Builders of large model gliders and sport aircraft need a thin wing servo: a self-contained actuator that lies flat between the wing skins and moves an aileron or flap through a short pushrod. Ordinary servos bulge through the skin. This one must hold the surface steady against air loads, return to neutral for years and fit the holders and arms that builders already own. Either broad face may lie down, so that one type serves both wings. The wing keeps it dry. It is a middle-priced product: buyers pay for strength and precision, but compare prices.

The maker is a small model-electronics firm. It has moulding, casting, sheet-metal, machining, gear-cutting, printing, heat-treatment and board-assembly suppliers within reach, and the usual catalogues of motors, bearings and fasteners.

| Need | Target or limit |
|---|---|
| Yearly volume | 10,000 |
| Thickness between the skins | at most 11 mm |
| Width over the mountings | at most 47 mm |
| Length with arm and its fixing | at most 48 mm |
| Holder | four 2 mm screws, 36.5 x 26 mm apart |
| Arm connection | 25-tooth servo spline, 5.9 mm across |
| Pushrod | 1.5 mm clevis pin, choice of radii between 10 and 23 mm |
| Supply and signal | three-way plug for 0.64 mm pins at 2.54 mm; 4.8 to 8.4 V |
| Power at stall, 7.4 V | about 9 W |
| Stall torque, 7.4 V | 0.59 N m, or 29 N at the outermost pushrod hole |
| No-load speed, 7.4 V | 429 deg/s |
| Torque held for long | 0.2 N m |
| Throw | at least 60 deg each way, neutral adjustable |
| Free play at the arm | at most 1 deg |
| Mass without lead | at most 27 g |

## Design

**1. What the wing asks of 11 mm**

- 429 deg/s is 7.5 rad/s. Peak output power is a quarter of stall torque times no-load speed: 0.59 x 7.5 / 4 = 1.1 W.
- At 8.4 V the stall torque rises to about 0.59 x 8.4 / 7.4 = 0.67 N m. This is the structural load case.
- The highest rod force comes at the innermost arm hole. At 11.5 mm it is 51 N at 7.4 V and 58 N at 8.4 V.

I aim for a body 10 mm thick, which leaves 1 mm for holder and skin irregularities. The output axis and the mounting tabs lie at mid-thickness, so the servo can be turned over for the other wing.

**2. A motor as thick as the servo**

Motor power grows with the can's section. A round can filling the whole 11 mm has 95 mm². A flat-sided N30 can, 11.9 mm across and 9.9 mm over its flats, has about 102 mm² and fits a 10 mm body. It leaves no room for a wall over the flats, so the case has a 7.6 mm wide window on each broad face.

The motor gives 3.5 mN m at stall and 20,300 rpm. It draws 1.2 A, or 7.4 x 1.2 = 8.9 W.

**3. 283 : 1 in a body narrower than its mounting screws**

The speed needs 20,300 x 6 / 429 = 284 : 1. Five spur stages of 7:26, 8:26, 8:26, 9:25 and 10:26 give 283 : 1.

- *Four stages* need about 4.1 : 1 each, or 7-tooth pinions with 29-tooth wheels. At module 0.3 the last pinion would have 0.175 mm of steel between its roots and a 1.3 mm bore. Ten teeth leave 0.625 mm.
- *A separate pin for every gear* puts 25.65 mm between motor and output. With motor, last wheel and side walls the body becomes about 38 mm wide and covers the holder's screws at 36.5 mm.
- *Two shared pins*, each carrying two compound gears, cut that distance to 15.45 mm. The body is then 30 mm wide.

The largest wheels are 8.04 mm across. The broad walls are hollowed where they pass.

At 90% a stage, output torque is 3.5 mN m x 283 x 0.59 = 0.585 N m.

**4. Teeth that carry 150 N**

The last wheel has a pitch radius of 3.9 mm, so its tooth force is 0.585 / 0.0039 = 150 N. Spread over a 3.4 mm face at module 0.3, that is 147 MPa before any tooth-form factor. Plastic teeth are out. The compound gears and the output wheel are case-hardened 16MnCr5. Faces grow from 0.5 to 3.4 mm as torque rises.

Each compound gear is a wheel pressed on its pinion's plain stub and laser-welded. A gear cut from one piece would need room for the hob to run out beside the wheel, and the stack has only 0.25 mm between wheels.

**5. Pins that must find their holes blind**

Wheel and pinion of the last compound gear push the main pin the same way: 67 + 150 = 217 N at 7.4 V. The pin is hardened 100Cr6, 1.28 mm thick. It is gripped over 3.95 mm by a brass bush in the deck, the wall between motor and gears. The bush has a 1.7 mm neck because the first wheel passes 1.08 mm from the pin's axis.

The gear case closes over both pins unseen. Its bushes therefore have funnels, which catch a pin up to 0.45 mm off line.

**6. An output shaft held on both sides of its wheel**

A 693 bearing sits outside the last wheel and an MR62 in the deck, 10.65 mm apart between centres. Stalled on the outer hole at 7.4 V, the upper bearing takes up to 156 N of its static 180 N and the lower one 67 of 100 N. The inner hole overloads the upper one (section 11). A larger upper bearing would thin the case: 8 mm outside already leaves only 1 mm of wall.

One ring of each bearing is pressed and the other slides, so closing the case puts no force on the balls. The output wheel is pressed on a seat with two flats, which drive it.

**7. A case sliced across its length**

A clamshell split at mid-thickness would cut every bearing and pin seat in two. I slice the case across instead, into rear, middle and gear cases 10.5, 15 and 11.5 mm long. Each round seat then lies whole in one moulding. Four 1.4 x 27 mm screws run from the rear and form threads in the gear case.

A milled metal frame would hold gear centres more closely. At this volume and price I choose PA6-GF30 mouldings, but their backlash proves too large (section 11).

Four tabs, 2 mm thick, carry 2.6 x 7 mm slots. With 58 N on the inner hole and the arm lying sideways, the worst front tab sees about 55 N. At its root that gives 6 x 55 x 3.25 / (10 x 2²) = 27 MPa.

**8. Reading the angle without touching it**

A potentiometer's track wears most around neutral, where a wing servo spends its life. I put a 4 mm magnet on the shaft's inner end, 0.8 mm from an angle-sensor chip. It reads all round, so the neutral is taught electrically and no hard stop is needed. Travel is set to 90 deg each way.

The main board lies beside the motor, since behind it the board would add length. A four-pin header joins it to the crosswise sensor board. Two wires run to the motor, three leave through a rubber grommet, and none crosses a moving joint. After 2 s of stall the controller cuts the current to 0.45 A. Winding heat is then 0.45² x 6.2 ohm = 1.3 W.

**9. Making**

- Cases, arm and magnet holder: injection moulded. Seats and pockets draw along the length; side slides form the case's outside, slots and windows.
- Gears: turned and hobbed. Compound gears are welded, reamed and then hardened; the output wheel is broached for its flats.
- Output shaft: metal injection moulded in 42CrMo4 with spline and flats in place, then tapped, hardened and ground on its seats.
- Pins: cut, hardened and ground. Bushes: turned brass.
- Grommet: moulded EPDM.
- Boards: etched FR4, with their parts placed and reflowed.
- Bought: motor, bearings, magnet, sensor chip, header, tape, screws, plug and contacts.

**10. Assembly and service**

1. Press pins into deck bushes, then these and the lower bearing into the middle case.
2. Slide in the motor with its pinion and insulating tape; drive its M1.6 screw from the gear side.
3. Drop on gears 1 to 4 in turn, with grease.
4. Put the upper bearing on the shaft from its inner end, as the spline is too large for the bore. Press on the wheel and insert the shaft.
5. Lower the gear case with its bushes.
6. Push magnet and holder on from the rear, then slide in the joined boards. Solder the wires.
7. Thread the lead, close the rear case and drive four screws.
8. Fit arm and screw, and crimp on the plug last, as it cannot pass the grommet. Then teach the neutral.

For a change of gears, take off the arm; the four screws then release the gear case. The magnet holder lets go when the shaft is drawn; it goes back on from the rear, with the boards out.

**11. Check**

| Target | Verdict |
|---|---|
| 10,000 a year | the chosen processes suit it; suppliers' capacity and price to be worked out before release |
| Thickness 11 mm | met, 10 mm |
| Width 47 mm | met, 42 mm |
| Length 48 mm | met, 43 mm over the arm screw |
| Holder, spline, plug | met: slots 36.5 x 26 mm apart, 25 teeth on 5.9 mm, three ways at 2.54 mm |
| Pushrod radii | met, four holes from 11.5 to 20.5 mm; they are drawn at the pin's 1.5 mm, so its fit is to be tested |
| 4.8 to 8.4 V | to be tested at both ends |
| About 9 W | 8.9 W for the motor; to be tested |
| 0.59 N m, 29 N | 3.5 mN m x 283.3 x 0.9^5 = 0.586 N m and 0.586 / 0.0205 = 28.6 N worked, the target as rounded; 90% a stage is a guess, so to be tested |
| 429 deg/s | 430 deg/s worked; to be tested |
| 0.2 N m held | 0.585 x 0.45 / 1.2 = 0.22 N m worked, on the same guess; torque and heating to be tested |
| 60 deg each way | met, 90 deg |
| Play 1 deg | **missed**, about 1.4 deg from backlash and pin play, up to 2.3 deg with the upper bearing's sliding fit, and 2.8 deg with the main pin off centre |
| Mass 27 g | 24 g estimated; to be weighed |
| Neutral for years | not shown; wear of gears, pins and motor brushes to be worked out, then tested |

Two things must change before the servo goes on sale; the model that follows is still without them:

- Play: 0.03 mm of backlash in the last mesh alone gives 0.44 deg. The upper bearing's moulded seat can be 0.085 mm wider than its ring. The last wheel, 7.3 mm from the lower bearing, then shifts by 0.085 x 7.3 / 10.65 = 0.058 mm, which adds 0.9 deg. The main pin's seat may stand 0.05 mm off, which adds 2 x 0.05 x tan 20° / 3.9 = 0.009 rad, or 0.5 deg. Less backlash could bind, because moulded centres scatter. Pins and bearings must sit in a milled metal frame and the gear bores be lapped after hardening, to halve backlash and pin play: 1.4 / 2 = 0.7 deg, which leaves 0.3 deg, or 0.03 mm in its seat, for the upper bearing's sliding fit and any scatter of centres together. Whether the gears then still run freely, and the frame's price and mass, have to be checked; 3 g are to spare.
- Upper bearing: stalled on the inner hole, it takes about 190 N at 7.4 V and 217 N at 8.4 V, over its static 180 N. The frame must make room for one rated above 217 N.

Weak spots still open:
- The main pin bends, so the last mesh is loaded unevenly. The stresses this puts in pin and tooth roots at 8.4 V must be worked out before release.
- The case is not sealed, so it relies on the dry wing.
- Without power or pulse the arm goes limp, and a loose surface can flutter. Builders must be asked whether the controller should hold the last angle when only the pulse fails, and whether they can do without a brake.

design.py (build123d, millimetres) builds the pieces and their assembly, and ends with product, the parts list, where each made piece names the folder of its shop programs. Its other words: bodies: what moves as one, the first standing still; joins: how the copies of a body hold; joints: a tree, each at 0 in the pose drawn; couples: gears, screws, belts and cables; cables: drawn only; order: each copy with the way it comes from, and how far; show: about six seconds of the product at work; stands: false if it is held, hung or bolted down; mounted: what a wall, door or bench holds; yearly: how many are made in a year; spec: the ratings, loads, sizes and flows of such a product; drives: what moves each axis; tools: tool points with their payload; tolerances: datums, sizes and fits that matter, by piece. Part 1 of 2:

FILE: design.py
"""Thin wing servo, 30 x 37 x 10: brushed motor, five steel gear stages, magnetic encoder.

It lies on a broad face. X runs across it, Y from the cable end to the output end, Z through its thickness.
Sizes that end in _y are stations along Y. Pieces are built along their own Z, which is laid along Y.
"""

from collections import namedtuple
from math import acos, cos, degrees, pi, radians, sin, tan

from build123d import *


UP = (Align.CENTER, Align.CENTER, Align.MIN)
DOWN = (Align.CENTER, Align.CENTER, Align.MAX)

# Case outside
case_w, case_t, case_l = 30, 10, 37
axis_z = case_t / 2
rear_seam_y, front_seam_y = 10.5, 25.5
rear_l, middle_l, gear_case_l = rear_seam_y, front_seam_y - rear_seam_y, case_l - front_seam_y
corner_r, front_edge_r, rear_chamfer, seam_chamfer = 1, 0.4, 0.45, 0.08
side_draft, core_draft = 1, 0.55
tab_span, tab_l, tab_t, tab_r, tab_edge_r, tab_root_r, tab_inset = 42, 10, 2, 1, 0.2, 0.3, 0.5
slot_span, slot_l, slot_w = 36.5, 7, 2.6
window_w = 7.6
exit_x, exit_w, exit_h = 10, 6, 2.6
gate_dimple_d, gate_dimple_deep, gate_d = 1.9, 0.3, 0.9

# Case screws: thread-forming, 1.4 mm
screw_dx, screw_dz, screw_seat_y = 27, 7, 2.5
screw_d, screw_head_d, screw_head_h = 1.4, 2.9, 1.15
screw_l, screw_thread_l, screw_pitch, screw_shank_d = 27, 5, 0.45, 1.2
screw_recess_d, screw_recess_out = 3.4, 0.1
screw_hole_d, screw_pilot_d, screw_pilot_deep, screw_boss_d = 1.55, 1.15, 4.6, 3.1

# Case inside. The cores of pin and bearing seats are tuned to hold these bands of size and this zone of position.
bush_seat_band, bearing_seat_band, seat_zone = 0.065, 0.085, 0.1
lead_in, part_play, inside_r, stack_play = 0.3, 0.03, 0.3, 0.2  # stack_play: lengthwise, where two mouldings shut a piece in
gear_wall, bay_wall, side_wall, rear_wall, roof_t = 0.8, 0.9, 1.4, 1, 1.2
spigot_h, spigot_x, spigot_play, spigot_end_play = 1, 9.8, 0.02, 0.15  # a side: close through the case's thickness, free across it, where the gear pins dowel it
tongue_t, tongue_l, tongue_play = 0.7, 1.2, 0.05
rib_t, rib_h, rib_xs = 0.8, 0.9, (2.5, 10.2)
boss_wall, boss_tie_w, wheel_room_d = 0.9, 6, 8.8
pad_wall, pad_core_d, pad_core_span = 1.3, 1.6, 5.8
wire_pass_h, tag_room_w, tag_room_h, tag_room_x, recess_wall, ledge_w = 5, 7.8, 7.4, -12.6, 0.65, 0.15
groove_w, groove_play = 1.1, 0.2

# Motor: flat-sided can of the N30 size
motor_x, motor_d, motor_flats = -7.6, 11.9, 9.9
motor_face_y, can_l, cap_l = 24, 19, 1.4
motor_rear_y = motor_face_y - can_l - cap_l
ledge_y = motor_rear_y - stack_play
cap_key_w, cap_key_l = 2, 1.4
mark_span, mark_l, mark_w, mark_deep, mark_from_face = 4.6, 5.4, 0.5, 0.12, 9
can_wall, motor_boss_d, motor_boss_h, motor_shaft_d = 0.5, 4, 0.6, 1
armature_d, armature_l, armature_gap, pole_slot, commutator_d = 7.4, 13, 0.2, 1.2, 2.2
tag_span, tag_w, tag_t, tag_l = 8, 1.2, 0.2, 1.7
motor_pocket_d, divider_t = motor_d + 0.2, 1.4
motor_hole_span, motor_hole_deep = 9, 2.2  # two M1.6 holes in its face, of which the outer one is used
motor_screw_d, motor_screw_pitch, motor_screw_l, motor_screw_head_d, motor_screw_head_h = 1.6, 0.35, 2.5, 2.4, 0.55
motor_screw_x, motor_screw_y, motor_screw_hole_d, motor_screw_recess_d = motor_x - motor_hole_span / 2, 24.9, 1.7, 2.8
tape_t, tape_l, tape_w, tape_y = 0.08, 6, 4.4, 4.2

# Gear train: greased 20 deg involutes of one module. 283 : 1, at 90% a stage, turns 20,300 rpm and 3.5 mN m into 429 deg/s and 0.59 N m
# Backlash and pin play leave the arm 1.4 deg.
Stage = namedtuple("Stage", "pinion wheel face backlash")
stages = [Stage(7, 26, 0.5, 0.03), Stage(8, 26, 0.5, 0.03), Stage(8, 26, 1.1, 0.03), Stage(9, 25, 1.7, 0.03), Stage(10, 26, 3.4, 0.03)]
module, pressure_angle, shift, tip_relief = 0.3, 20, 0.5, 0.1  # shift and relief in modules; the wheels carry the backlash
centres = [module * (s.pinion + s.wheel) / 2 for s in stages]
small_pin_x = motor_x + centres[0]
main_pin_x = small_pin_x + centres[1]
output_x = main_pin_x + centres[4]
deck_floor_y, first_wheel_y, wheel_gap, end_play, gear_chamfer = 24.8, 25.05, 0.25, 0.05, 0.1
wheel_ys = [first_wheel_y + sum(s.face + wheel_gap for s in stages[:k]) for k in range(len(stages))]
wheel_holes, wheel_press = {1: 1.9, 2: 1.9, 3: 2.2, 4: 2.5}, 0.02  # each wheel sits on the plain stub of its pinion
motor_pinion_l, motor_pinion_y, motor_pinion_press = 1.5, 24.75, 0.015

# Output shaft and its bearings. Stalled on the outer hole, the upper bearing takes up to 156 N of its static 180, the lower 67 of 100.
Bearing = namedtuple("Bearing", "bore outside width")
upper_bearing, lower_bearing = Bearing(3, 8, 3), Bearing(2, 6, 2.5)  # 693 and MR62, open
journal_press, journal_play, seat_press, shaft_float = 0.004, 0.003, 0.03, 0.1  # upper journal and lower seat are tight; upper seat and lower journal slide
wheel_hub_d, wheel_hub_l = 4.2, 0.15
upper_bearing_y = wheel_ys[4] + stages[4].face + wheel_hub_l
lower_bearing_y = front_seam_y - lower_bearing.width
bearing_floor_t, bearing_floor_hole_d = 0.8, 5
wheel_seat_d, wheel_seat_flats, wheel_seat_press = 2.97, 2.49, 0.02
neck_d, collar_d, collar_l, shoulder_r = 2.4, 4.2, 0.3, 0.12
shaft_y, shaft_top_y, shaft_flat, shaft_flat_l, shaft_chamfer = 21, 41, 0.3, 2, 0.2
spline_y = upper_bearing_y + upper_bearing.width + collar_l
spline_d, spline_root_d, spline_teeth, spline_land = 5.9, 5.35, 25, 0.14  # 25-tooth servo spline
spline_hole_d = 6.2
thread_d, thread_pitch, thread_deep, thread_drill_deep = 2.5, 0.45, 3.2, 3.9  # M2.5

# Gear pins. Each is pressed into its bush in the deck; the gears run on it, and the cover's bush slips over it.
small_bore, main_bore, pin_play, pin_slip, pin_press, pin_chamfer, pin_reach = 1, 1.3, 0.02, 0.01, 0.02, 0.15, 2.5
bush_d, bush_flange_d, bush_neck_d, bush_press = 2.4, 3, 1.7, 0.02
cover_bush_d, cover_bush_l, cover_flange_d, cover_flange_t = 1.9, 2.7, 2.4, 0.3
small_pin_y, main_pin_y = 24.05, 21.8
small_bush_y, main_bush_y = wheel_ys[0] - end_play, wheel_ys[1] - end_play  # thrust faces in the deck
small_cover_bush_y, main_cover_bush_y = wheel_ys[4], wheel_ys[4] + stages[4].face  # and in the cover
small_pin_l, main_pin_l = small_cover_bush_y + pin_reach - small_pin_y, main_cover_bush_y + pin_reach - main_pin_y

# Arm
arm_lean, arm_travel = 28, 180
arm_y, hub_d, hub_l, hub_step, blade_t, tip_r, arm_edge_r = 37.3, 7.7, 2.7, 0.05, 2, 2, 0.3
arm_hole_d, arm_first_hole, arm_hole_pitch, arm_holes = 1.5, 11.5, 3, 4
arm_reach = arm_first_hole + (arm_holes - 1) * arm_hole_pitch
arm_screw_hole_d, spline_grip = 2.7, 0.015  # the socket is this much smaller than the spline all round
arm_screw_l, arm_screw_head_d, arm_screw_head_h = 3.5, 4.5, 1

# Encoder
magnet_d, magnet_t, air_gap = 4, 1.5, 0.8
holder_d, holder_hub_d, holder_web_t, holder_grip = 5.6, 3.6, 0.5, 1.8
magnet_press, holder_press = 0.08, 0.07
magnet_y = shaft_y - holder_web_t - magnet_t
sensor_w, sensor_h = 3, 0.8

# Boards
board_t = 0.8
sensor_board_y = magnet_y - air_gap - sensor_h - board_t
sensor_board_xs, sensor_board_h, sensor_board_corner = (0, 13.45), 7.9, 2.8
main_board_xs, main_board_ys, main_board_z = (-0.5, 14), (ledge_y + stack_play, sensor_board_y - stack_play / 2), 3.5
groove_drop = axis_z - main_board_z - board_t / 2
board_top_z = main_board_z + board_t
header_x, header_ways, header_pitch, header_t, header_h = 3, 4, 1.27, 1, 2.1  # right-angle pin header
header_pin, header_hole_d, header_leg, header_tail = 0.4, 0.65, 1.9, 1.4
header_xs = [header_x + (k - (header_ways - 1) / 2) * header_pitch for k in range(header_ways)]
header_leg_y, header_z = sensor_board_y - header_leg, board_top_z + header_h / 2
motor_pad_xs, lead_pad_y, motor_pad_y = (0.75, 4.25), 5.4, 5.2

# Lead
lead_d, lead_straight = 1.3, 10
lead_xs = [exit_x + k * lead_d for k in (-1, 0, 1)]
motor_wire_d = 0.7
throat_w, throat_h, throat_l = 5, 1.9, 0.8  # behind the cable exit, between the grommet's two lips
grommet_sunk, grommet_lip, grommet_grip, grommet_squeeze = 0.3, 0.8, 0.25, 0.15  # it is drawn free: it stretches over the lead and presses on the board
plug_y = -38
plug_w, plug_t, plug_l, plug_pitch, plug_key = 7.9, 2.6, 14, 2.54, 0.7  # three-way servo plug for 0.64 square pins
contact_w, contact_l, contact_pin, contact_from_tip = 1.6, 11, 0.7, 1


def level(z):
    return Plane.XY.offset(z)


def screw_places(out=0):
    return GridLocations(screw_dx + 2 * out, screw_dz + 2 * out, 2, 2)


def rise(length):
    """What a core's draft adds to a side over this length."""
    return length * tan(radians(core_draft))


def strip(x0, x1, height, y=0, mode=Mode.ADD):
    """A rectangle from x0 to x1 in the open sketch."""
    Polygon((x0, y - height / 2), (x1, y - height / 2), (x1, y + height / 2), (x0, y + height / 2), align=None, mode=mode)


def case_section():
    """The case's outline; its narrow sides lean in from the middle, where the slides part."""
    lean = case_t / 2 * tan(radians(side_draft))
    half = [(case_w / 2 - lean, -case_t / 2), (case_w / 2, 0), (case_w / 2 - lean, case_t / 2)]
    with BuildSketch(mode=Mode.PRIVATE) as section:
        Polygon(*half, *[(-x, -y) for x, y in half], align=None)
        fillet([v for v in section.vertices() if abs(v.Y) > 1], corner_r)
    return section.sketch


def tab_pair(z):
    """Two slotted mounting tabs, centred at z."""
    with BuildPart(mode=Mode.PRIVATE) as tabs:
        with BuildSketch(Plane.XZ):
            with Locations((0, z)):
                RectangleRounded(tab_span, tab_l, tab_r)
                with GridLocations(slot_span, 0, 2, 1):
                    SlotOverall(slot_l, slot_w, rotation=90, mode=Mode.SUBTRACT)
        extrude(amount=tab_t / 2, both=True)
        fillet([e for f in tabs.faces().filter_by(Axis.Y) if f.inner_wires() for e in f.edges()], tab_edge_r)
        # Blends into the case's sides
        with BuildSketch(level(z)) as roots:
            add(case_section())
            Rectangle(case_w + 4 * tab_root_r, tab_t)
            fillet(roots.vertices().filter_by(lambda v: abs(v.X) < case_w / 2 and abs(v.Y) < tab_t), tab_root_r)
        extrude(amount=tab_l / 2 - tab_edge_r, both=True)
    return tabs.part


def motor_pocket(deep):
    """The motor's pocket from a seam, with its windows, and open to the two screw ways beside it."""
    with BuildPart(mode=Mode.PRIVATE) as pocket:
        with BuildSketch():
            with Locations((motor_x, 0)):
                Circle(motor_pocket_d / 2 + rise(deep) / 2)
        extrude(amount=deep, taper=core_draft)
        for side in (-1, 1):
            with BuildSketch():
                SlotCenterPoint((motor_x, 0), (-screw_dx / 2, side * screw_dz / 2), screw_hole_d + 2 * rise(deep))
                strip(motor_x, case_w, case_w, mode=Mode.SUBTRACT)
            extrude(amount=deep, taper=core_draft)
        with Locations((motor_x, 0)):
            Box(window_w, 2 * case_t, deep, align=UP)
    return pocket.part


def bay_outline(less=0, corner=0):
    """The room for the boards at the rear seam."""
    with BuildSketch(mode=Mode.PRIVATE) as bay:
        strip(motor_x, case_w / 2 - side_wall - less, case_t - 2 * (bay_wall + less))
        with Locations((motor_x, 0)):
            Circle(motor_pocket_d / 2 + divider_t + less, mode=Mode.SUBTRACT)
        with screw_places():
            Circle(screw_boss_d / 2 + less, mode=Mode.SUBTRACT)
        if corner:
            fillet(bay.vertices().filter_by(lambda v: abs(v.Y) > 1), corner)
    return bay.sketch


def gear_room_outline(less=0, less_at_ends=0):
    """The room for the gears at the front seam."""
    with BuildSketch(mode=Mode.PRIVATE) as room:
        Rectangle(case_w - 2 * (side_wall + less_at_ends), case_t - 2 * (gear_wall + less))
        with screw_places():
            Circle(screw_boss_d / 2 + less_at_ends, mode=Mode.SUBTRACT)
        fillet(room.vertices().filter_by(lambda v: abs(v.Y) > case_t / 2 - gear_wall - lead_in or abs(v.X) > case_w / 2 - side_wall - less_at_ends - part_play), inside_r)
    return room.sketch


def groove_mouth(y):
    """The lead-in of the main board's grooves at a seam, to be subtracted."""
    (x0, x1), half = main_board_xs, groove_w / 2
    with BuildPart(mode=Mode.PRIVATE) as mouth:
        with BuildSketch(Plane.YZ.offset(x0 - groove_play / 2)):
            Polygon((y - half - lead_in, 0), (y + half + lead_in, 0), (y + half - lead_in / 2, 3 * lead_in), (y - half + lead_in / 2, 3 * lead_in), align=None)
        extrude(amount=x1 - x0 + groove_play)
    return mouth.part


def seat(d, deep, chamfer_size=lead_in):
    """A round seat with its lead-in, from z = 0 upward, to be subtracted."""
    with BuildPart(mode=Mode.PRIVATE) as tool:
        with BuildSketch(Plane.XZ):
            Polygon((0, 0), (d / 2 + chamfer_size / 2, 0), (d / 2, chamfer_size), (d / 2, deep), (0, deep), align=None)
        revolve()
    return tool.part


def make_gear_case():
    """Origin at the front seam."""
    roof = gear_case_l - roof_t
    pad, small_boss = (y + cover_flange_t - front_seam_y for y in (main_cover_bush_y, small_cover_bush_y))
    bush_seat = seat(cover_bush_d - bush_press, cover_bush_l - cover_flange_t + shaft_float, lead_in / 2)
    with BuildPart() as case:
        extrude(case_section(), amount=gear_case_l)
        fillet(case.edges().group_by(Axis.Z)[-1], front_edge_r)
        chamfer(case.edges().group_by(Axis.Z)[0], seam_chamfer)
        add(tab_pair(gear_case_l - tab_inset - tab_l / 2))
        extrude(gear_room_outline(), amount=roof, taper=core_draft, mode=Mode.SUBTRACT)
        # The broad walls are hollowed where the wheels pass
        for x, top in ((small_pin_x, small_boss), (main_pin_x, small_boss), (output_x, pad)):
            with Locations((x, 0)):
                Cone(wheel_room_d / 2, wheel_room_d / 2 - rise(top), top, align=UP, mode=Mode.SUBTRACT)
        # Pad for the upper bearing and the main pin, from one broad wall to the other
        with BuildSketch(level(pad)):
            strip(main_pin_x - cover_bush_d / 2 - pad_wall, (case_w - side_wall) / 2, case_t - gear_wall)
        extrude(amount=roof - pad)
        # Two cores beside the bush keep the pad's walls even
        with Locations((main_pin_x, 0, pad)), GridLocations(0, pad_core_span, 1, 2):
            Cone(pad_core_d / 2, pad_core_d / 2 - rise(roof - pad), roof - pad, align=UP, mode=Mode.SUBTRACT)
        # Boss for the small pin, ribbed to both walls
        with BuildSketch(Plane((small_pin_x, 0, roof), x_dir=(1, 0, 0), z_dir=(0, 0, -1))):
            Circle(cover_bush_d / 2 + boss_wall)
            Rectangle(rib_t, case_t - gear_wall)
        extrude(amount=roof - small_boss, taper=core_draft)
        with Locations((small_pin_x, 0, small_boss), (main_pin_x, 0, pad)):
            add(bush_seat, mode=Mode.SUBTRACT)
        with Locations((small_pin_x, 0, small_boss)):
            Cylinder(cover_bush_d / 2 - lead_in, roof - small_boss, align=UP, mode=Mode.SUBTRACT)
        with Locations((output_x, 0, pad)):
            add(seat(upper_bearing.outside, upper_bearing_y + upper_bearing.width - front_seam_y - pad), mode=Mode.SUBTRACT)
            Cylinder(spline_hole_d / 2, gear_case_l, align=UP, mode=Mode.SUBTRACT)
        with screw_places():
            add(seat(screw_pilot_d, screw_pilot_deep), mode=Mode.SUBTRACT)
    return case.part


def make_middle_case():
    """Origin at the rear seam."""
    deck = motor_face_y - rear_seam_y
    shoulder, floor, pad = (y - rear_seam_y for y in (sensor_board_y + board_t, deck_floor_y, lower_bearing_y - bearing_floor_t))
    with BuildPart() as case:
        extrude(case_section(), amount=middle_l)
        chamfer(case.edges().group_by(Axis.Z)[0] + case.edges().group_by(Axis.Z)[-1], seam_chamfer)
        add(motor_pocket(deck), mode=Mode.SUBTRACT)
        # Board bay, its grooves, and four ribs whose ends carry the sensor board
        extrude(bay_outline(corner=inside_r), amount=deck, taper=core_draft, mode=Mode.SUBTRACT)
        with BuildSketch():
            strip(main_board_xs[0] - groove_play, main_board_xs[1] + groove_play, groove_w, groove_drop)
        extrude(amount=sensor_board_y - rear_seam_y, taper=core_draft, mode=Mode.SUBTRACT)
        add(groove_mouth(groove_drop), mode=Mode.SUBTRACT)
        with BuildSketch(Plane((0, 0, deck), x_dir=(1, 0, 0), z_dir=(0, 0, -1))):
            with Locations(*[(x, side * (case_t / 2 - bay_wall - rib_h / 4)) for x in rib_xs for side in (-1, 1)]):
                Rectangle(rib_t, 1.5 * rib_h)
        extrude(amount=deck - shoulder, taper=core_draft)
        # Spigots that locate the gear case
        with BuildSketch(level(middle_l)):
            add(gear_room_outline(spigot_play, spigot_end_play))
            Rectangle(2 * spigot_x, case_t, mode=Mode.SUBTRACT)
            strip(-case_w / 2, motor_screw_x + motor_screw_hole_d / 4, case_t, mode=Mode.SUBTRACT)
        extrude(amount=spigot_h)
        with BuildSketch(Plane.YZ):
            with Locations((0, middle_l + spigot_h)), GridLocations(case_t - 2 * (gear_wall + spigot_play), 0, 2, 1):
                RegularPolygon(lead_in, 4)
        extrude(amount=case_w / 2, both=True, mode=Mode.SUBTRACT)
        # Pad under the lower bearing and the main pin, joined to the divider and both broad walls
        with BuildSketch(level(deck)):
            strip(main_board_xs[0], output_x, bush_d + 2 * boss_wall)
            with Locations((output_x, 0)):
                Circle(lower_bearing.outside / 2 + boss_wall)
                Rectangle(boss_tie_w, case_t - bay_wall)
        extrude(amount=pad - deck)
        # Boss under the pad for the main pin's long bush, joined to the divider
        with BuildSketch(Plane((0, 0, pad), x_dir=(1, 0, 0), z_dir=(0, 0, -1))):
            strip(main_board_xs[0], main_pin_x, bush_d + 2 * boss_wall)
            with Locations((main_pin_x, 0)):
                Circle(bush_d / 2 + boss_wall)
        extrude(amount=lower_bearing_y - main_pin_y, taper=core_draft)
        # Well for the first wheel, and the seats in the deck
        with BuildSketch(level(floor)):
            with Locations((small_pin_x, 0)):
                Circle(wheel_tip_d(0) / 2 + wheel_gap)
            strip(small_pin_x, main_pin_x, bush_flange_d)
            with Locations((main_pin_x, 0)):
                Circle(bush_flange_d / 2)
        extrude(amount=middle_l - floor, mode=Mode.SUBTRACT)
        for x, y in ((small_pin_x, motor_face_y), (main_pin_x, main_pin_y)):
            with Locations(Location((x, 0, floor), (180, 0, 0))):
                add(seat(bush_d - bush_press, deck_floor_y - y, lead_in / 2), mode=Mode.SUBTRACT)
        with Locations(Location((output_x, 0, middle_l), (180, 0, 0))):
            add(seat(lower_bearing.outside - seat_press, lower_bearing.width), mode=Mode.SUBTRACT)
            Cylinder(bearing_floor_hole_d / 2, middle_l - pad, align=UP, mode=Mode.SUBTRACT)
            Cylinder(lower_bearing.outside / 2 + lead_in, spigot_h, align=DOWN, mode=Mode.SUBTRACT)
        # The motor's boss centres it, and one screw clocks and clamps it
        with Locations((motor_x, 0, deck)):
            add(seat(motor_boss_d + part_play, middle_l - deck, lead_in / 2), mode=Mode.SUBTRACT)
        with Locations((motor_screw_x, 0, middle_l + spigot_h)):
            CounterBoreHole(motor_screw_hole_d / 2, motor_screw_recess_d / 2, front_seam_y + spigot_h - motor_screw_y, middle_l + spigot_h - deck)
        with screw_places():
            Cone(screw_hole_d / 2 + rise(deck), screw_hole_d / 2, deck, align=UP, mode=Mode.SUBTRACT)
            Cylinder(screw_hole_d / 2, middle_l, align=UP, mode=Mode.SUBTRACT)
    return case.part


def make_rear_case():
    """Origin at the rear seam; Z points to the cable end."""
    ledge = rear_seam_y - ledge_y
    bay_h = case_t - 2 * (bay_wall + tongue_t)
    with BuildPart() as case:
        extrude(case_section(), amount=rear_l)
        chamfer(case.edges().group_by(Axis.Z)[-1], rear_chamfer)
        chamfer(case.edges().group_by(Axis.Z)[0], seam_chamfer)
        add(tab_pair(rear_l - tab_inset - tab_l / 2))
        add(motor_pocket(ledge), mode=Mode.SUBTRACT)
        # Board bay with its groove, open to the motor for the wires
        with BuildSketch():
            add(bay_outline())
            Rectangle(case_w, bay_h, mode=Mode.INTERSECT)
            strip(motor_x, rib_xs[0], wire_pass_h)
            strip(rib_xs[0], main_board_xs[1] + groove_play, groove_w, -groove_drop)
        extrude(amount=ledge, taper=core_draft, mode=Mode.SUBTRACT)
        add(groove_mouth(-groove_drop), mode=Mode.SUBTRACT)
        # Room for the motor's tags, the wires and the grommet
        with BuildSketch(level(ledge)):
            strip(tag_room_x, case_w / 2 - side_wall - ledge_w, wire_pass_h - 2 * ledge_w)
            strip(motor_x - tag_room_w / 2, motor_x + tag_room_w / 2, tag_room_h)
            strip(0, screw_dx / 2 - screw_boss_d / 2, bay_h - 2 * ledge_w)
            with screw_places(screw_recess_out):
                Circle(screw_recess_d / 2 + recess_wall, mode=Mode.SUBTRACT)
        extrude(amount=rear_l - rear_wall - ledge, taper=core_draft, mode=Mode.SUBTRACT)
        # Pad for the throat, and two ribs that keep the grommet from tipping
        with BuildSketch(level(rear_l - rear_wall)):
            strip(exit_x - exit_w / 2 - boss_wall, case_w / 2 - side_wall, bay_h)
            with screw_places(screw_recess_out):
                Circle(screw_recess_d / 2 + recess_wall / 2, mode=Mode.SUBTRACT)
        extrude(amount=-throat_l)
        with BuildSketch(level(rear_l - rear_wall)):
            strip(exit_x - rib_t - lead_in, exit_x - lead_in, bay_h)
            Rectangle(case_w, throat_h + 2 * (grommet_lip + part_play), mode=Mode.SUBTRACT)
        extrude(amount=rear_wall - ledge_y)
        # Tongues that locate the middle case
        with BuildSketch():
            add(bay_outline(tongue_play, inside_r))
            Rectangle(case_w, bay_h, mode=Mode.SUBTRACT)
        extrude(amount=-tongue_l)
        chamfer(case.edges().group_by(Axis.Z)[0].filter_by(Axis.X).filter_by(lambda e: abs(e.center().Y) > (bay_h + tongue_t) / 2), lead_in / 2)
        with BuildSketch(level(rear_l)):
            with Locations((exit_x, 0)):
                SlotOverall(exit_w, exit_h)
        extrude(amount=-rear_wall, mode=Mode.SUBTRACT)
        with BuildSketch(level(rear_l - rear_wall)):
            with Locations((exit_x, 0)):
                SlotOverall(throat_w, throat_h)
        extrude(amount=-throat_l, mode=Mode.SUBTRACT)
        with screw_places():
            Cone(screw_hole_d / 2 + rise(ledge), screw_hole_d / 2, ledge, align=UP, mode=Mode.SUBTRACT)
            Cylinder(screw_hole_d / 2, rear_l, align=UP, mode=Mode.SUBTRACT)
        with Locations((0, 0, rear_l)):
            with screw_places(screw_recess_out):
                Cylinder(screw_recess_d / 2, screw_seat_y, align=DOWN, mode=Mode.SUBTRACT)
            # The gate's pip stands in a dimple
            Cone(gate_dimple_d / 2 - gate_dimple_deep / 2, gate_dimple_d / 2, gate_dimple_deep, align=DOWN, mode=Mode.SUBTRACT)
            Cylinder(gate_d / 2, gate_dimple_deep, align=DOWN)
    return case.part


def tip_d(teeth, x):
    return module * (teeth + 2 + 2 * x - 2 * tip_relief)


def pinion_tip_d(k):
    return tip_d(stages[k].pinion, shift)


def wheel_tip_d(k):
    return tip_d(stages[k].wheel, -shift)


def toothed(teeth, x, thinner=0):
    """An involute outline with a tooth on +X and fully rounded roots."""
    a, pitch = radians(pressure_angle), 2 * pi / teeth
    base, root, tip = module * teeth / 2 * cos(a), module * (teeth / 2 - 1.25 + x), (tip_d(teeth, x) + tip_relief * module) / 2
    at_base = (pi / 2 + 2 * x * tan(a) - thinner / module) / teeth + tan(a) - a
    radii = [base + (tip - base) * (k / 6) ** 1.5 for k in range(7)]
    flank = [(r, at_base - tan(acos(base / r)) + acos(base / r)) for r in radii]
    polar = lambda r, t: (r * cos(t), r * sin(t))
    with BuildSketch(mode=Mode.PRIVATE) as outline:
        with BuildLine():
            for mid in (k * pitch for k in range(teeth)):
                for side in (-1, 1):
                    Spline(*[polar(r, mid + side * t) for r, t in flank])
                ThreePointArc(*[polar(tip, mid + side * flank[-1][1]) for side in (-1, 0, 1)])
                ThreePointArc(polar(base, mid + at_base), polar(root, mid + pitch / 2), polar(base, mid + pitch - at_base))
        make_face()
    return outline.sketch


def turned(profile):
    """A solid of revolution from its (diameter, height) points."""
    with BuildPart(mode=Mode.PRIVATE) as blank:
        with BuildSketch(Plane.XZ):
            Polygon((0, 0), *[(d / 2, z) for d, z in profile], (0, profile[-1][1]), align=None)
        revolve()
    return blank.part


def hobbed(profile, teeth, x, thinner=0):
    """A turned blank with its tooth gaps cut right through."""
    with BuildPart(mode=Mode.PRIVATE) as gear:
        add(turned(profile))
        with BuildSketch():
            Circle(tip_d(teeth, x))
            add(toothed(teeth, x, thinner), mode=Mode.SUBTRACT)
        extrude(amount=profile[-1][1], mode=Mode.SUBTRACT)
    return gear.part


def gear_length(n):
    """Compound gear n runs from the underside of its wheel to the gear or bush above it."""
    return [*wheel_ys, main_cover_bush_y][n + 1] - end_play - wheel_ys[n - 1]


def gear_bore(n):
    # The grinder takes no bore under 3: it is reamed after welding and not lapped after hardening, for which its pin leaves play
    return small_bore if n % 2 else main_bore


def pinion_blank(n):
    """Gear n's pinion, or the motor's for 0; its tips are bevelled where the next wheel slides into mesh."""
    tip, c, length = pinion_tip_d(n), gear_chamfer, gear_length(n) if n else motor_pinion_l
    end = [(tip, length - c), (tip - 2 * c, length)]
    if not n:
        return [(tip, 0), *end]
    stub, face = wheel_holes[n] + wheel_press, stages[n - 1].face
    return [(stub - c, 0), (stub, c / 2), (stub, face), (tip, face), *end]


def wheel_blank(k):
    """Stage k's wheel, bevelled underneath; the last has a hub that bears on the upper inner ring."""
    tip, face = wheel_tip_d(k), stages[k].face
    hub = [(wheel_hub_d, face), (wheel_hub_d, face + wheel_hub_l)] if k == len(stages) - 1 else []
    return [(tip - 2 * gear_chamfer, 0), (tip, gear_chamfer), (tip, face), *hub]


def pinion(n, bore):
    blank = pinion_blank(n)
    with BuildPart() as gear:
        add(hobbed(blank, stages[n].pinion, shift))
        add(seat(bore, blank[-1][1], gear_chamfer), mode=Mode.SUBTRACT)
    return gear.part


def wheel(n):
    stage = stages[n - 1]
    with BuildPart() as gear:
        add(hobbed(wheel_blank(n - 1), stage.wheel, -shift, stage.backlash))
        with Locations(Location((0, 0, stage.face), (180, 0, 0))):
            add(seat(wheel_holes[n], stage.face, gear_chamfer), mode=Mode.SUBTRACT)
    return gear.part


def make_motor_pinion():
    return pinion(0, motor_shaft_d - motor_pinion_press)


def make_pinion_1():
    return pinion(1, gear_bore(1))


def make_pinion_2():
    return pinion(2, gear_bore(2))


def make_pinion_3():
    return pinion(3, gear_bore(3))


def make_pinion_4():
    return pinion(4, gear_bore(4))


def make_thin_wheel():
    """Gears 1 and 2 have the same wheel."""
    return wheel(1)


def make_wheel_3():
    return wheel(3)


def make_wheel_4():
    return wheel(4)


def make_output_wheel():
    """The round of its hole centres it on the shaft, and two flats drive it."""
    stage, length = stages[4], stages[4].face + wheel_hub_l
    with BuildPart() as gear:
        add(hobbed(wheel_blank(4), stage.wheel, -shift, stage.backlash))
        with BuildSketch():
            Circle(wheel_seat_d / 2)
            Rectangle(2 * wheel_seat_d, wheel_seat_flats, mode=Mode.INTERSECT)
        extrude(amount=length, mode=Mode.SUBTRACT)
        with Locations((0, 0, length)):
            Cone(wheel_seat_d / 2 + gear_chamfer - 2 * lead_in, wheel_seat_d / 2 + gear_chamfer, 2 * lead_in, align=DOWN, mode=Mode.SUBTRACT)
    return gear.part


def gear_pin(bore, length):
    with BuildPart() as pin:
        Cylinder((bore - pin_play) / 2, length, align=UP)
        chamfer(pin.edges().filter_by(GeomType.CIRCLE), pin_chamfer)
    return pin.part


def make_small_pin():
    return gear_pin(small_bore, small_pin_l)


def make_main_pin():
    return gear_pin(main_bore, main_pin_l)


# Each bush from its thrust face: the diameter and length of its flange or neck, then the diameter of the body that is pressed in and the length of the whole bush
Bush = namedtuple("Bush", "bore mouth head_d head_l body_d length")
small_bush = Bush(small_bore - pin_play - pin_press, gear_chamfer / 2, bush_flange_d, small_bush_y - deck_floor_y, bush_d, small_bush_y - small_pin_y)
main_bush = Bush(main_bore - pin_play - pin_press, gear_chamfer / 2, bush_neck_d, main_bush_y - deck_floor_y, bush_d, main_bush_y - main_pin_y)
small_cover_bush, main_cover_bush = (Bush(bore - pin_play + pin_slip, lead_in, cover_flange_d, cover_flange_t, cover_bush_d, cover_bush_l) for bore in (small_bore, main_bore))


def bush(b):
    with BuildPart() as sleeve:
        Cylinder(b.head_d / 2, b.head_l, align=UP)
        with Locations((0, 0, b.head_l)):
            Cylinder(b.body_d / 2, b.length - b.head_l, align=UP)
        chamfer(sleeve.edges().group_by(Axis.Z)[-1], gear_chamfer)
        Hole(b.bore / 2)
        Cone(b.bore / 2 + b.mouth, b.bore / 2, b.mouth, align=UP, mode=Mode.SUBTRACT)
    return sleeve.part


def make_small_bush():
    return bush(small_bush)


def make_main_bush():
    return bush(main_bush)


def make_small_cover_bush():
    return bush(small_cover_bush)


def make_main_cover_bush():
    return bush(main_cover_bush)


def shaft_profile():
    """The output shaft as (diameter, height), from its inner end."""
    lower, upper, wheel_seat, c = lower_bearing.bore - journal_play, upper_bearing.bore + journal_press, wheel_seat_d + wheel_seat_press, shaft_chamfer
    neck_y, collar_y = lower_bearing_y + lower_bearing.width + shaft_float, spline_y - collar_l
    steps = [
        (lower - 2 * c, shaft_y), (lower, shaft_y + c), (lower, neck_y),
        (neck_d, neck_y), (neck_d, wheel_ys[4] - gear_chamfer),
        (wheel_seat, wheel_ys[4] + lead_in), (wheel_seat, upper_bearing_y - c),
        (upper, upper_bearing_y), (upper, collar_y),
        (collar_d, collar_y), (collar_d, spline_y),
        (spline_d, spline_y), (spline_d, shaft_top_y - c), (spline_d - 2 * c, shaft_top_y),
    ]
    return [(d, y - shaft_y) for d, y in steps]


def spline_outline(grow=0):
    """Straight flanks between narrow lands, with a tooth on +X."""
    pitch = 360 / spline_teeth
    corners = [
        Vector(d / 2 + grow, 0).rotate(Axis.Z, (k + half) * pitch + side * degrees(spline_land / d))
        for k in range(spline_teeth) for d, half in ((spline_d, 0), (spline_root_d, 0.5)) for side in (-1, 1)
    ]
    with BuildSketch(mode=Mode.PRIVATE) as outline:
        Polygon(*corners, align=None)
    return outline.sketch


def shaft_flats(stock=0):
    """What the wheel's two flats and the magnet holder's one take off the shaft."""
    with BuildPart(mode=Mode.PRIVATE) as flats:
        with Locations((0, 0, wheel_ys[4] - lead_in - shaft_y)), GridLocations(0, wheel_seat_flats + wheel_seat_press + 2 * stock + neck_d, 1, 2):
            Box(2 * wheel_seat_d, neck_d, upper_bearing_y - wheel_ys[4] + lead_in, align=UP)
        with Locations((0, lower_bearing.bore - shaft_flat)):
            Box(2 * lower_bearing.bore, lower_bearing.bore, shaft_flat_l, align=UP)
    return flats.part


def make_output_shaft():
    # The spline is finer than the finest hob, so the shaft is moulded in steel and then ground
    length, core_d, shoulder = shaft_top_y - shaft_y, thread_d - thread_pitch, spline_y - collar_l - shaft_y
    with BuildPart() as shaft:
        add(turned(shaft_profile()))
        fillet(shaft.edges().filter_by(GeomType.CIRCLE).filter_by_position(Axis.Z, shoulder - end_play, shoulder + end_play).sort_by(SortBy.RADIUS)[0], shoulder_r)
        with BuildSketch(level(spline_y - shaft_y)):
            Circle(spline_d)
            add(spline_outline(), mode=Mode.SUBTRACT)
        extrude(amount=shaft_top_y - spline_y, mode=Mode.SUBTRACT)
        add(shaft_flats(), mode=Mode.SUBTRACT)
        with Locations((0, 0, length)):
            Hole(thread_d / 2, thread_deep)
            Hole(core_d / 2, thread_drill_deep)
    return shaft.part


def make_arm():
    socket = shaft_top_y - arm_y
    with BuildPart() as arm:
        with BuildSketch(level(hub_l)):
            lean = (hub_d / 2 - tip_r) / arm_reach
            touch = [(x + r * lean, r * (1 - lean**2) ** 0.5) for x, r in ((0, hub_d / 2), (arm_reach, tip_r))]
            Polygon(*[(x, -y) for x, y in touch], *reversed(touch), align=None)
            Circle(hub_d / 2)
            with Locations((arm_reach, 0)):
                Circle(tip_r)
        extrude(amount=blade_t)
        fillet(arm.edges().group_by(Axis.Z)[0] + arm.edges().group_by(Axis.Z)[-1], arm_edge_r)
        with BuildSketch(level(hub_l + blade_t / 2)):
            Circle(hub_d / 2 - hub_step)
        extrude(amount=-hub_l - blade_t / 2, taper=side_draft)
        # Spline socket with its lead-in, and the hole of the centre screw
        extrude(spline_outline(-spline_grip), amount=socket, mode=Mode.SUBTRACT)
        Cone(spline_d / 2 + gear_chamfer, spline_root_d / 2 - gear_chamfer, 1.5 * lead_in, align=UP, mode=Mode.SUBTRACT)
        Hole(arm_screw_hole_d / 2)
        with Locations(*[(arm_first_hole + k * arm_hole_pitch, 0) for k in range(arm_holes)]):
            Hole(arm_hole_d / 2)
    return arm.part


def make_magnet_holder():
    """Origin at the magnet's open face."""
    floor = magnet_t + holder_web_t
    with BuildPart() as holder:
        Cylinder(holder_d / 2, floor + holder_web_t, align=UP)
        Cylinder(holder_hub_d / 2, floor + holder_grip, align=UP)
        add(seat(magnet_d - magnet_press, magnet_t), mode=Mode.SUBTRACT)
        with BuildSketch(level(floor)):
            Circle((lower_bearing.bore - holder_press) / 2)
            with Locations((0, lower_bearing.bore - shaft_flat)):
                Rectangle(2 * lower_bearing.bore, lower_bearing.bore, mode=Mode.SUBTRACT)
        extrude(amount=holder_grip, mode=Mode.SUBTRACT)
        chamfer(holder.faces().sort_by(Axis.Z)[-1].inner_wires()[0].edges(), shaft_chamfer)
    return holder.part


def make_grommet():
    """Origin at its outer face. The outer lip fills the cable exit; the inner one reaches to the main board."""
    outer, length = rear_wall - grommet_sunk, main_board_ys[0] + grommet_squeeze - grommet_sunk
    with BuildPart() as grommet:
        with BuildSketch():
            SlotOverall(exit_w, exit_h)
        extrude(amount=outer)
        with BuildSketch(level(outer)):
            SlotOverall(throat_w, throat_h)
        extrude(amount=throat_l)
        with BuildSketch(level(outer + throat_l)):
            SlotOverall(throat_w + 2 * grommet_lip, throat_h + 2 * grommet_lip)
        extrude(amount=length - outer - throat_l)
        with BuildSketch():
            SlotOverall(3 * lead_d - grommet_grip, lead_d - grommet_grip)
        extrude(amount=length, mode=Mode.SUBTRACT)
    return grommet.part


def make_main_board():
    """Origin under the middle of the case's cable end."""
    with BuildPart() as board:
        with BuildSketch():
            strip(*main_board_xs, main_board_ys[1] - main_board_ys[0], sum(main_board_ys) / 2)
            with Locations(*[(x, header_leg_y) for x in header_xs]):
                Circle(header_hole_d / 2, mode=Mode.SUBTRACT)
        extrude(amount=board_t)
    return board.part


def sensor_board_corners():
    (x0, x1), h, c = sensor_board_xs, sensor_board_h / 2, sensor_board_corner
    return [(x - output_x, y) for x, y in ((x0, -h), (x1 - c, -h), (x1, c - h), (x1, h - c), (x1 - c, h), (x0, h))]


def make_sensor_board():
    """Origin on the output axis."""
    with BuildPart() as board:
        with BuildSketch():
            Polygon(*sensor_board_corners(), align=None)
            with Locations(*[(x - output_x, axis_z - header_z) for x in header_xs]):
                Circle(header_hole_d / 2, mode=Mode.SUBTRACT)
        extrude(amount=board_t)
    return board.part


# Bought parts


def motor_outline(less=0):
    with BuildSketch(mode=Mode.PRIVATE) as outline:
        Circle(motor_d / 2 - less)
        Rectangle(motor_d, motor_flats - 2 * less, mode=Mode.INTERSECT)
    return outline.sketch


def make_motor_can():
    """The motor's three parts have their origin on its front face."""
    with BuildPart() as can:
        extrude(motor_outline(), amount=-can_l)
        fillet(can.edges().group_by(Axis.Z)[-1], can_wall)
        Cylinder(motor_boss_d / 2, motor_boss_h, align=UP)
        chamfer(can.edges().group_by(Axis.Z)[-1], lead_in / 2)
        extrude(level(-can_l) * motor_outline(can_wall), amount=cap_key_l, mode=Mode.SUBTRACT)
        with Locations((0, 0, -can_l)):
            Box(cap_key_w, motor_d, cap_key_l, align=UP, mode=Mode.SUBTRACT)
            Cylinder(armature_d / 2 + armature_gap, can_l - motor_hole_deep - can_wall, align=UP, mode=Mode.SUBTRACT)
        # Stamped marks that retain the magnets
        with BuildSketch(Plane.XZ.offset(motor_flats / 2), Plane.XZ.offset(-motor_flats / 2)):
            with Locations((0, -mark_from_face)), GridLocations(mark_span, 0, 2, 1):
                SlotOverall(mark_l, mark_w, rotation=90)
        extrude(amount=mark_deep, both=True, mode=Mode.SUBTRACT)
        Hole(motor_shaft_d / 2 + part_play)
        with GridLocations(motor_hole_span, 0, 2, 1):
            Cylinder(motor_screw_d / 2, motor_hole_deep, align=DOWN, mode=Mode.SUBTRACT)
    return can.part


def make_motor_cap():
    with BuildPart() as cap:
        extrude(level(-can_l) * motor_outline(), amount=-cap_l)
        extrude(level(-can_l) * motor_outline(can_wall), amount=cap_key_l)
        with Locations((0, 0, -can_l)):
            Box(cap_key_w, motor_flats, cap_key_l, align=UP)
            Cylinder(motor_shaft_d / 2 + part_play, cap_key_l, align=UP, mode=Mode.SUBTRACT)
        with Locations((0, 0, -can_l - cap_l)):
            Cylinder(motor_boss_d / 2, motor_boss_h, align=DOWN)
            with GridLocations(tag_span, 0, 2, 1):
                Box(tag_t, tag_w, tag_l, align=DOWN)
    return cap.part


def make_motor_rotor():
    with BuildPart() as rotor:
        with Locations((0, 0, end_play - can_l)):
            Cylinder(motor_shaft_d / 2, motor_pinion_y + motor_pinion_l - motor_face_y + can_l - end_play, align=UP)
        chamfer(rotor.edges().group_by(Axis.Z)[-1], gear_chamfer)
        # Three wound poles and the commutator
        with BuildSketch(level(-motor_hole_deep - can_wall - armature_gap)):
            Circle(armature_d / 2)
            with PolarLocations(armature_d / 2, 3):
                SlotOverall(armature_d / 2, pole_slot, mode=Mode.SUBTRACT)
        extrude(amount=-armature_l)
        with Locations((0, 0, cap_key_l + armature_gap - can_l)):
            Cylinder(commutator_d / 2, armature_l, align=UP)
    return rotor.part


def inner_ring(b):
    with BuildPart() as part:
        Cylinder((b.bore + (b.outside - b.bore) * 0.3) / 2, b.width, align=UP)
        Hole(b.bore / 2)
        chamfer(part.edges().filter_by(GeomType.CIRCLE).group_by(SortBy.RADIUS)[0], pin_chamfer)
    return part.part


def outer_ring(b):
    """Outer ring, balls and cage as one solid"""
    with BuildPart() as part:
        Cylinder(b.outside / 2, b.width, align=UP)
        chamfer(part.edges().filter_by(GeomType.CIRCLE), gear_chamfer)
        Hole((b.bore + (b.outside - b.bore) * 0.3) / 2 + part_play)
        with BuildSketch(level(0), level(b.width)):
            Circle((b.bore + (b.outside - b.bore) * 0.72) / 2)
        extrude(amount=stack_play, both=True, mode=Mode.SUBTRACT)
    return part.part


def make_upper_inner_ring():
    return inner_ring(upper_bearing)


def make_upper_outer_ring():
    return outer_ring(upper_bearing)


def make_lower_inner_ring():
    return inner_ring(lower_bearing)


def make_lower_outer_ring():
    return outer_ring(lower_bearing)


def make_magnet():
    with BuildPart() as magnet:
        Cylinder(magnet_d / 2, magnet_t, align=UP)
        chamfer(magnet.edges().filter_by(GeomType.CIRCLE), gear_chamfer)
    return magnet.part


def make_angle_sensor():
    with BuildPart() as chip:
        Box(sensor_w, sensor_w, sensor_h, align=UP)
    return chip.part


def make_board_header():
    """Origin where the main board's top meets the sensor board's back."""
    top = (header_h + header_pin) / 2
    with BuildPart() as header:
        Box(header_ways * header_pitch, header_t, header_h, align=(Align.CENTER, Align.MAX, Align.MIN))
        with Locations((0, -header_leg - header_pin / 2, top)), GridLocations(header_pitch, 0, header_ways, 1):
            Box(header_pin, header_leg + header_pin / 2 + header_tail, header_pin, align=(Align.CENTER, Align.MIN, Align.MAX))
            Box(header_pin, header_pin, top + header_tail, align=(Align.CENTER, Align.MIN, Align.MAX))
    return header.part


def make_tape():
    with BuildPart() as tape:
        with BuildSketch():
            Circle(motor_d / 2 + tape_t)
            Circle(motor_d / 2, mode=Mode.SUBTRACT)
            strip(0, motor_d, tape_w, mode=Mode.INTERSECT)
        extrude(amount=tape_l)
    return tape.part


def pan_screw(d, length, head_d, head_h):
    """A pan head with a cross recess; origin under the head."""
    with BuildPart() as screw:
        Cylinder(head_d / 2, head_h, align=UP)
        fillet(screw.edges().group_by(Axis.Z)[-1], 0.6 * head_h)
        Cylinder(d / 2, length, align=DOWN)
        chamfer(screw.edges().group_by(Axis.Z)[0], d / 8)
        with BuildSketch(Plane.XZ, Plane.YZ):
            Polygon((-0.1 * head_d, 0.3 * head_h), (0.1 * head_d, 0.3 * head_h), (0.3 * head_d, head_h), (-0.3 * head_d, head_h), align=None)
        extrude(amount=0.07 * head_d, both=True, mode=Mode.SUBTRACT)
    return screw.part


def make_case_screw():
    """Its thread is rolled up from a thinner shank."""
    with BuildPart() as screw:
        add(pan_screw(screw_d, screw_l, screw_head_d, screw_head_h))
        with BuildSketch():
            Circle(screw_d)
            Circle(screw_shank_d / 2, mode=Mode.SUBTRACT)
        extrude(amount=screw_thread_l - screw_l, mode=Mode.SUBTRACT)
    return screw.part


def make_arm_screw():
    return pan_screw(thread_d, arm_screw_l, arm_screw_head_d, arm_screw_head_h)


def make_motor_screw():
    return pan_screw(motor_screw_d, motor_screw_l, motor_screw_head_d, motor_screw_head_h)


def make_plug():
    """Origin at the wire end; two bevelled corners key it."""
    with BuildPart() as plug:
        Box(plug_w, plug_t, plug_l, align=UP)
        chamfer(plug.edges().filter_by(Axis.Z).group_by(Axis.Y)[0], plug_key)
        with GridLocations(plug_pitch, 0, 3, 1):
            Box(contact_w, contact_w, plug_l - contact_from_tip, align=UP, mode=Mode.SUBTRACT)
            Box(contact_pin + lead_in, contact_pin + lead_in, plug_l, align=UP, mode=Mode.SUBTRACT)
            with Locations((0, plug_t / 2, plug_l / 2)):
                Box(contact_w - lead_in, plug_t, contact_w, align=UP, mode=Mode.SUBTRACT)
    return plug.part


def make_contact():
    """A crimp barrel behind a square socket."""
    with BuildPart() as contact:
        Box(contact_w, contact_w, contact_l, align=UP)
        Cylinder(lead_d / 2, contact_l / 3, align=UP, mode=Mode.SUBTRACT)
        with Locations((0, 0, contact_l)):
            Box(contact_pin, contact_pin, contact_l / 2, align=DOWN, mode=Mode.SUBTRACT)
    return contact.part


def forward(x, y, spin=0, z=axis_z):
    """A piece's Z laid toward the output end."""
    return Location((x, y, z), (-90, 0, spin))


def rearward(x, y, spin=0, z=axis_z):
    """A piece's Z laid toward the cable end."""
    return Location((x, y, z), (90, 0, spin))

# Where each gear's first tooth stands, from the output back to the motor, so that all stages are in mesh
axle_xs = [motor_x, small_pin_x, main_pin_x, small_pin_x, main_pin_x, output_x]
spins = [arm_lean - 90]
for k in reversed(range(len(stages))):
    toward = 0 if axle_xs[k + 1] > axle_xs[k] else 180
    spins.insert(0, toward + (180 - stages[k].wheel * (spins[0] - toward - 180)) % 360 / stages[k].pinion)

if __name__ == "__main__":
    thin_wheel, case_screw, contact = make_thin_wheel(), make_case_screw(), make_contact()
    assembly = Compound(children=[
        forward(0, rear_seam_y) * make_middle_case(),  # Middle case-1
        forward(0, front_seam_y) * make_gear_case(),  # Gear case-1
        rearward(0, rear_seam_y) * make_rear_case(),  # Rear case-1
        *[rearward(p.position.X, screw_seat_y, 0, axis_z + p.position.Y) * case_screw for p in screw_places().local_locations],  # Case screw
        forward(motor_x, motor_face_y) * make_motor_can(),  # Motor can-1
        forward(motor_x, motor_face_y) * make_motor_cap(),  # Motor brush cap-1
        forward(motor_x, motor_face_y) * make_motor_rotor(),  # Motor rotor-1
        forward(motor_x, tape_y) * make_tape(),  # Insulating tape-1
        forward(motor_x, motor_pinion_y, spins[0]) * make_motor_pinion(),  # Motor pinion-1
        forward(motor_screw_x, motor_screw_y) * make_motor_screw(),  # Motor screw-1
        rearward(small_pin_x, small_bush_y) * make_small_bush(),  # Small bush-1
        rearward(main_pin_x, main_bush_y) * make_main_bush(),  # Main bush-1
        forward(small_pin_x, small_cover_bush_y) * make_small_cover_bush(),  # Small cover bush-1
        forward(main_pin_x, main_cover_bush_y) * make_main_cover_bush(),  # Main cover bush-1
        forward(small_pin_x, small_pin_y) * make_small_pin(),  # Small pin-1
        forward(main_pin_x, main_pin_y) * make_main_pin(),  # Main pin-1
        forward(axle_xs[1], wheel_ys[0], spins[1]) * thin_wheel,  # Thin wheel-1
        forward(axle_xs[1], wheel_ys[0], spins[1]) * make_pinion_1(),  # Pinion 1-1
        forward(axle_xs[2], wheel_ys[1], spins[2]) * thin_wheel,  # Thin wheel-2
        forward(axle_xs[2], wheel_ys[1], spins[2]) * make_pinion_2(),  # Pinion 2-1
        forward(axle_xs[3], wheel_ys[2], spins[3]) * make_wheel_3(),  # Wheel 3-1
        forward(axle_xs[3], wheel_ys[2], spins[3]) * make_pinion_3(),  # Pinion 3-1
        forward(axle_xs[4], wheel_ys[3], spins[4]) * make_wheel_4(),  # Wheel 4-1
        forward(axle_xs[4], wheel_ys[3], spins[4]) * make_pinion_4(),  # Pinion 4-1
        forward(output_x, wheel_ys[4], spins[5]) * make_output_wheel(),  # Output wheel-1
        forward(output_x, shaft_y, spins[5]) * make_output_shaft(),  # Output shaft-1
        forward(output_x, upper_bearing_y) * make_upper_inner_ring(),  # Upper inner ring-1
        forward(output_x, upper_bearing_y) * make_upper_outer_ring(),  # Upper outer ring-1
        forward(output_x, lower_bearing_y) * make_lower_inner_ring(),  # Lower inner ring-1
        forward(output_x, lower_bearing_y) * make_lower_outer_ring(),  # Lower outer ring-1
        forward(output_x, magnet_y, spins[5]) * make_magnet_holder(),  # Magnet holder-1
        forward(output_x, magnet_y) * make_magnet(),  # Magnet-1
        forward(output_x, sensor_board_y) * make_sensor_board(),  # Sensor board-1
        forward(output_x, sensor_board_y + board_t) * make_angle_sensor(),  # Angle sensor-1
        Location((0, 0, main_board_z)) * make_main_board(),  # Main board-1
        Location((header_x, sensor_board_y, board_top_z)) * make_board_header(),  # Board header-1
        forward(exit_x, grommet_sunk) * make_grommet(),  # Grommet-1
        forward(output_x, arm_y, spins[5]) * make_arm(),  # Arm-1
        forward(output_x, arm_y + hub_l + blade_t) * make_arm_screw(),  # Arm screw-1
        rearward(exit_x, plug_y, z=plug_t / 2) * make_plug(),  # Plug-1
        *[rearward(exit_x + k * plug_pitch, plug_y - plug_l + contact_from_tip + contact_l, z=plug_t / 2) * contact for k in (-1, 0, 1)],  # Contact
    ])

AHEAD, BACK, RIGHT, BELOW = [0, 1, 0], [0, -1, 0], [1, 0, 0], [0, 0, -1]
tag_y = motor_rear_y - tag_l + motor_wire_d / 2
deck_z = (motor_face_y + deck_floor_y) / 2 - rear_seam_y
motor_name = "brushed DC motor N30, 7.4 V 1.2 A at stall, 20300 rpm, 3.5 mN m"
plug_name = "three-way servo plug 2.54 with crimp contacts, 3 A"
case_plastic = {"material": "PA6-GF30", "finish": "#1b1c1c plastic"}
gear_steel = {"material": "case-hardening steel 16MnCr5", "finish": "steel"}
shaft_steel = {"material": "alloy steel 42CrMo4", "finish": "steel"}
bush_brass = {"material": "brass C360", "finish": "brass"}
gear_bodies = ["rotor", "gear 1", "gear 2", "gear 3", "gear 4", "output"]
gear_joints = ["motor", "gear 1", "gear 2", "gear 3", "gear 4", "output"]
pinion_names = ["Motor pinion-1", *[f"Pinion {n}-1" for n in wheel_holes]]
wheel_names = ["Thin wheel-1", "Thin wheel-2", "Wheel 3-1", "Wheel 4-1", "Output wheel-1"]
compound_gears = {f"gear {n}": [wheel_names[n - 1], pinion_names[n]] for n in wheel_holes}
arm_tip = [output_x + arm_reach * sin(radians(arm_lean)), arm_y + hub_l + blade_t / 2, axis_z + arm_reach * cos(radians(arm_lean))]


def wire(d, colour, *points):
    return {"d": d, "finish": f"{colour} plastic", "through": [["case", list(at), way] for at, way in points]}


def lead_wire(k, colour):
    x, plug_x = lead_xs[k], exit_x + (k - 1) * plug_pitch
    return wire(
        lead_d, colour,
        ((x, lead_pad_y, axis_z), BACK), ((x, -lead_straight, axis_z), BACK), ((x, plug_y + 9, plug_t / 2), BACK),
        ((plug_x, plug_y + 1, plug_t / 2), BACK), ((plug_x, plug_y - 4, plug_t / 2), BACK),
    )


def motor_wire(k, colour):
    x, z = motor_pad_xs[k], board_top_z + motor_wire_d / 2
    over = [((motor_x + tag_span / 2, tag_y - 0.3, axis_z + tag_w), RIGHT)] * k  # the far wire passes over the near tag
    return wire(
        motor_wire_d, colour,
        ((motor_x + (0.5 - k) * tag_span + tag_t / 2, tag_y, axis_z), RIGHT), *over,
        ((x - 3, tag_y - 0.3 * k, axis_z + 0.5 * k), RIGHT), ((x, tag_y + 3, z), AHEAD), ((x, motor_pad_y + 0.4, z), AHEAD),
    )


def tuned_seat(x, z, d, band, **place):
    """A moulded seat whose limits lie evenly about its size."""
    return {"at": [x, 0, z], "d": d, "size": [-band / 2, band / 2], **place}


product = {
    "name": "Thin wing servo",
    "yearly": 10000,
    "pieces": {
        "Gear case": {"folder": "gear_case", **case_plastic},
        "Middle case": {"folder": "middle_case", **case_plastic},
        "Rear case": {"folder": "rear_case", **case_plastic},
        "Arm": {"folder": "arm", **case_plastic},
        "Motor pinion": {"folder": "motor_pinion", **shaft_steel},
        **{f"Pinion {n}": {"folder": f"pinion_{n}", **gear_steel} for n in wheel_holes},
        "Thin wheel": {"folder": "thin_wheel", **gear_steel},
        "Wheel 3": {"folder": "wheel_3", **gear_steel},
        "Wheel 4": {"folder": "wheel_4", **gear_steel},
        "Output wheel": {"folder": "output_wheel", **gear_steel},
        "Output shaft": {"folder": "output_shaft", **shaft_steel},
        "Small pin": {"folder": "small_pin", "material": "bearing steel 100Cr6", "finish": "steel"},
        "Main pin": {"folder": "main_pin", "material": "bearing steel 100Cr6", "finish": "steel"},
        "Small bush": {"folder": "small_bush", **bush_brass},
        "Main bush": {"folder": "main_bush", **bush_brass},
        "Small cover bush": {"folder": "small_cover_bush", **bush_brass},
        "Main cover bush": {"folder": "main_cover_bush", **bush_brass},
        "Magnet holder": {"folder": "magnet_holder", "material": "PA6", "finish": "white plastic"},
        "Grommet": {"folder": "grommet", "material": "rubber EPDM", "finish": "black rubber"},
        "Main board": {"folder": "main_board", "material": "FR4", "finish": "green plastic"},
        "Sensor board": {"folder": "sensor_board", "material": "FR4", "finish": "green plastic"},
        "Motor can": {
            "bought": motor_name, "material": "steel", "finish": "#8b8f8e paint", "grams": 6,  # matt zinc plate
            "threads": [{"male": False, "d": motor_screw_d, "pitch": motor_screw_pitch, "from": [x, 0, 0], "to": [x, 0, -motor_hole_deep]} for x in (-motor_hole_span / 2, motor_hole_span / 2)],
        },
        "Motor brush cap": {"bought": motor_name, "material": "PA6", "finish": "#1b1c1c plastic", "grams": 0.5},
        "Motor rotor": {"bought": motor_name, "material": "steel", "finish": "steel", "grams": 2.5},
        "Upper inner ring": {"bought": "ball bearing 693, 3 x 8 x 3", "material": "bearing steel", "finish": "steel", "grams": 0.17},
        "Upper outer ring": {"bought": "ball bearing 693, 3 x 8 x 3", "material": "bearing steel", "finish": "steel", "grams": 0.43},
        "Lower inner ring": {"bought": "ball bearing MR62, 2 x 6 x 2.5", "material": "bearing steel", "finish": "steel", "grams": 0.08},
        "Lower outer ring": {"bought": "ball bearing MR62, 2 x 6 x 2.5", "material": "bearing steel", "finish": "steel", "grams": 0.2},
        "Magnet": {"bought": "neodymium disc magnet 4 x 1.5, magnetised across its diameter", "material": "neodymium", "finish": "nickel", "grams": 0.14},
        "Angle sensor": {"bought": "magnetic angle sensor chip MT6701QT, 3.3 V", "material": "epoxy", "finish": "black plastic", "grams": 0.02},
        "Board header": {"bought": "right-angle pin header 1 x 4, pitch 1.27, 1 A", "material": "brass", "finish": "black plastic", "grams": 0.05},
        "Insulating tape": {"bought": "self-adhesive polyimide tape", "material": "polyimide", "finish": "#c9871f plastic", "grams": 0.01},
        "Case screw": {
            "bought": "thread-forming pan head screw for plastics 1.4 x 27", "material": "steel", "finish": "blackened steel", "grams": 0.35,
            "threads": [{"male": True, "d": screw_d, "pitch": -screw_pitch, "from": [0, 0, screw_thread_l - screw_l], "to": [0, 0, -screw_l]}],
        },
        "Arm screw": {
            "bought": "low head machine screw M2.5 x 3.5 with a nylon locking patch", "material": "steel", "finish": "blackened steel", "grams": 0.2,
            "threads": [{"male": True, "d": thread_d, "pitch": thread_pitch, "from": [0, 0, 0], "to": [0, 0, -arm_screw_l]}],
        },
        "Motor screw": {
            "bought": "precision pan head screw JCIS 10-70 M1.6 x 2.5 with a nylon locking patch", "material": "steel", "finish": "blackened steel", "grams": 0.05,
            "threads": [{"male": True, "d": motor_screw_d, "pitch": motor_screw_pitch, "from": [0, 0, 0], "to": [0, 0, -motor_screw_l]}],
        },
        "Plug": {"bought": plug_name, "material": "PA6", "finish": "black plastic", "grams": 0.25},
        "Contact": {"bought": plug_name, "material": "brass", "finish": "gold", "grams": 0.06},
    },
    "bodies": {
        "case": ["Middle case-1"],
        "rotor": ["Motor rotor-1", "Motor pinion-1"],
        **compound_gears,
        "output": ["Output shaft-1", "Output wheel-1", "Upper inner ring-1", "Lower inner ring-1", "Magnet holder-1", "Magnet-1", "Arm-1", "Arm screw-1"],
    },
    "joins": [
        ["Insulating tape-1", "Motor can-1", "glue"],
        ["Motor pinion-1", "Motor rotor-1", "press"],
        # Wheel and pinion are pressed together soft and laser-welded round the stub's end; the gear is then reamed and hardened as one
        *[[*pair, join] for pair in compound_gears.values() for join in ("press", "weld")],
        *[[f"{size} {part}-1", into, "press"] for size in ("Small", "Main")
          for part, into in (("pin", f"{size} bush-1"), ("bush", "Middle case-1"), ("cover bush", "Gear case-1"))],
        ["Output wheel-1", "Output shaft-1", "press"],
        # One ring of each bearing slides, so that the case closes without force on the balls
        ["Upper inner ring-1", "Output shaft-1", "press"],
        ["Lower outer ring-1", "Middle case-1", "press"],
        ["Arm-1", "Output shaft-1", "press"],  # a push fit on the spline
        ["Magnet holder-1", "Output shaft-1", "press"],  # a push fit on the flat, which lets go when the shaft is drawn for a change of gears
        *[["Magnet-1", "Magnet holder-1", join] for join in ("press", "glue")],
        ["Angle sensor-1", "Sensor board-1", "solder"],
        *[["Board header-1", board, "solder"] for board in ("Main board-1", "Sensor board-1")],
        ["Main board-1", "Middle case-1", "glue"],  # a dab of silicone in the mouth of each groove, which peels off for repair
    ],
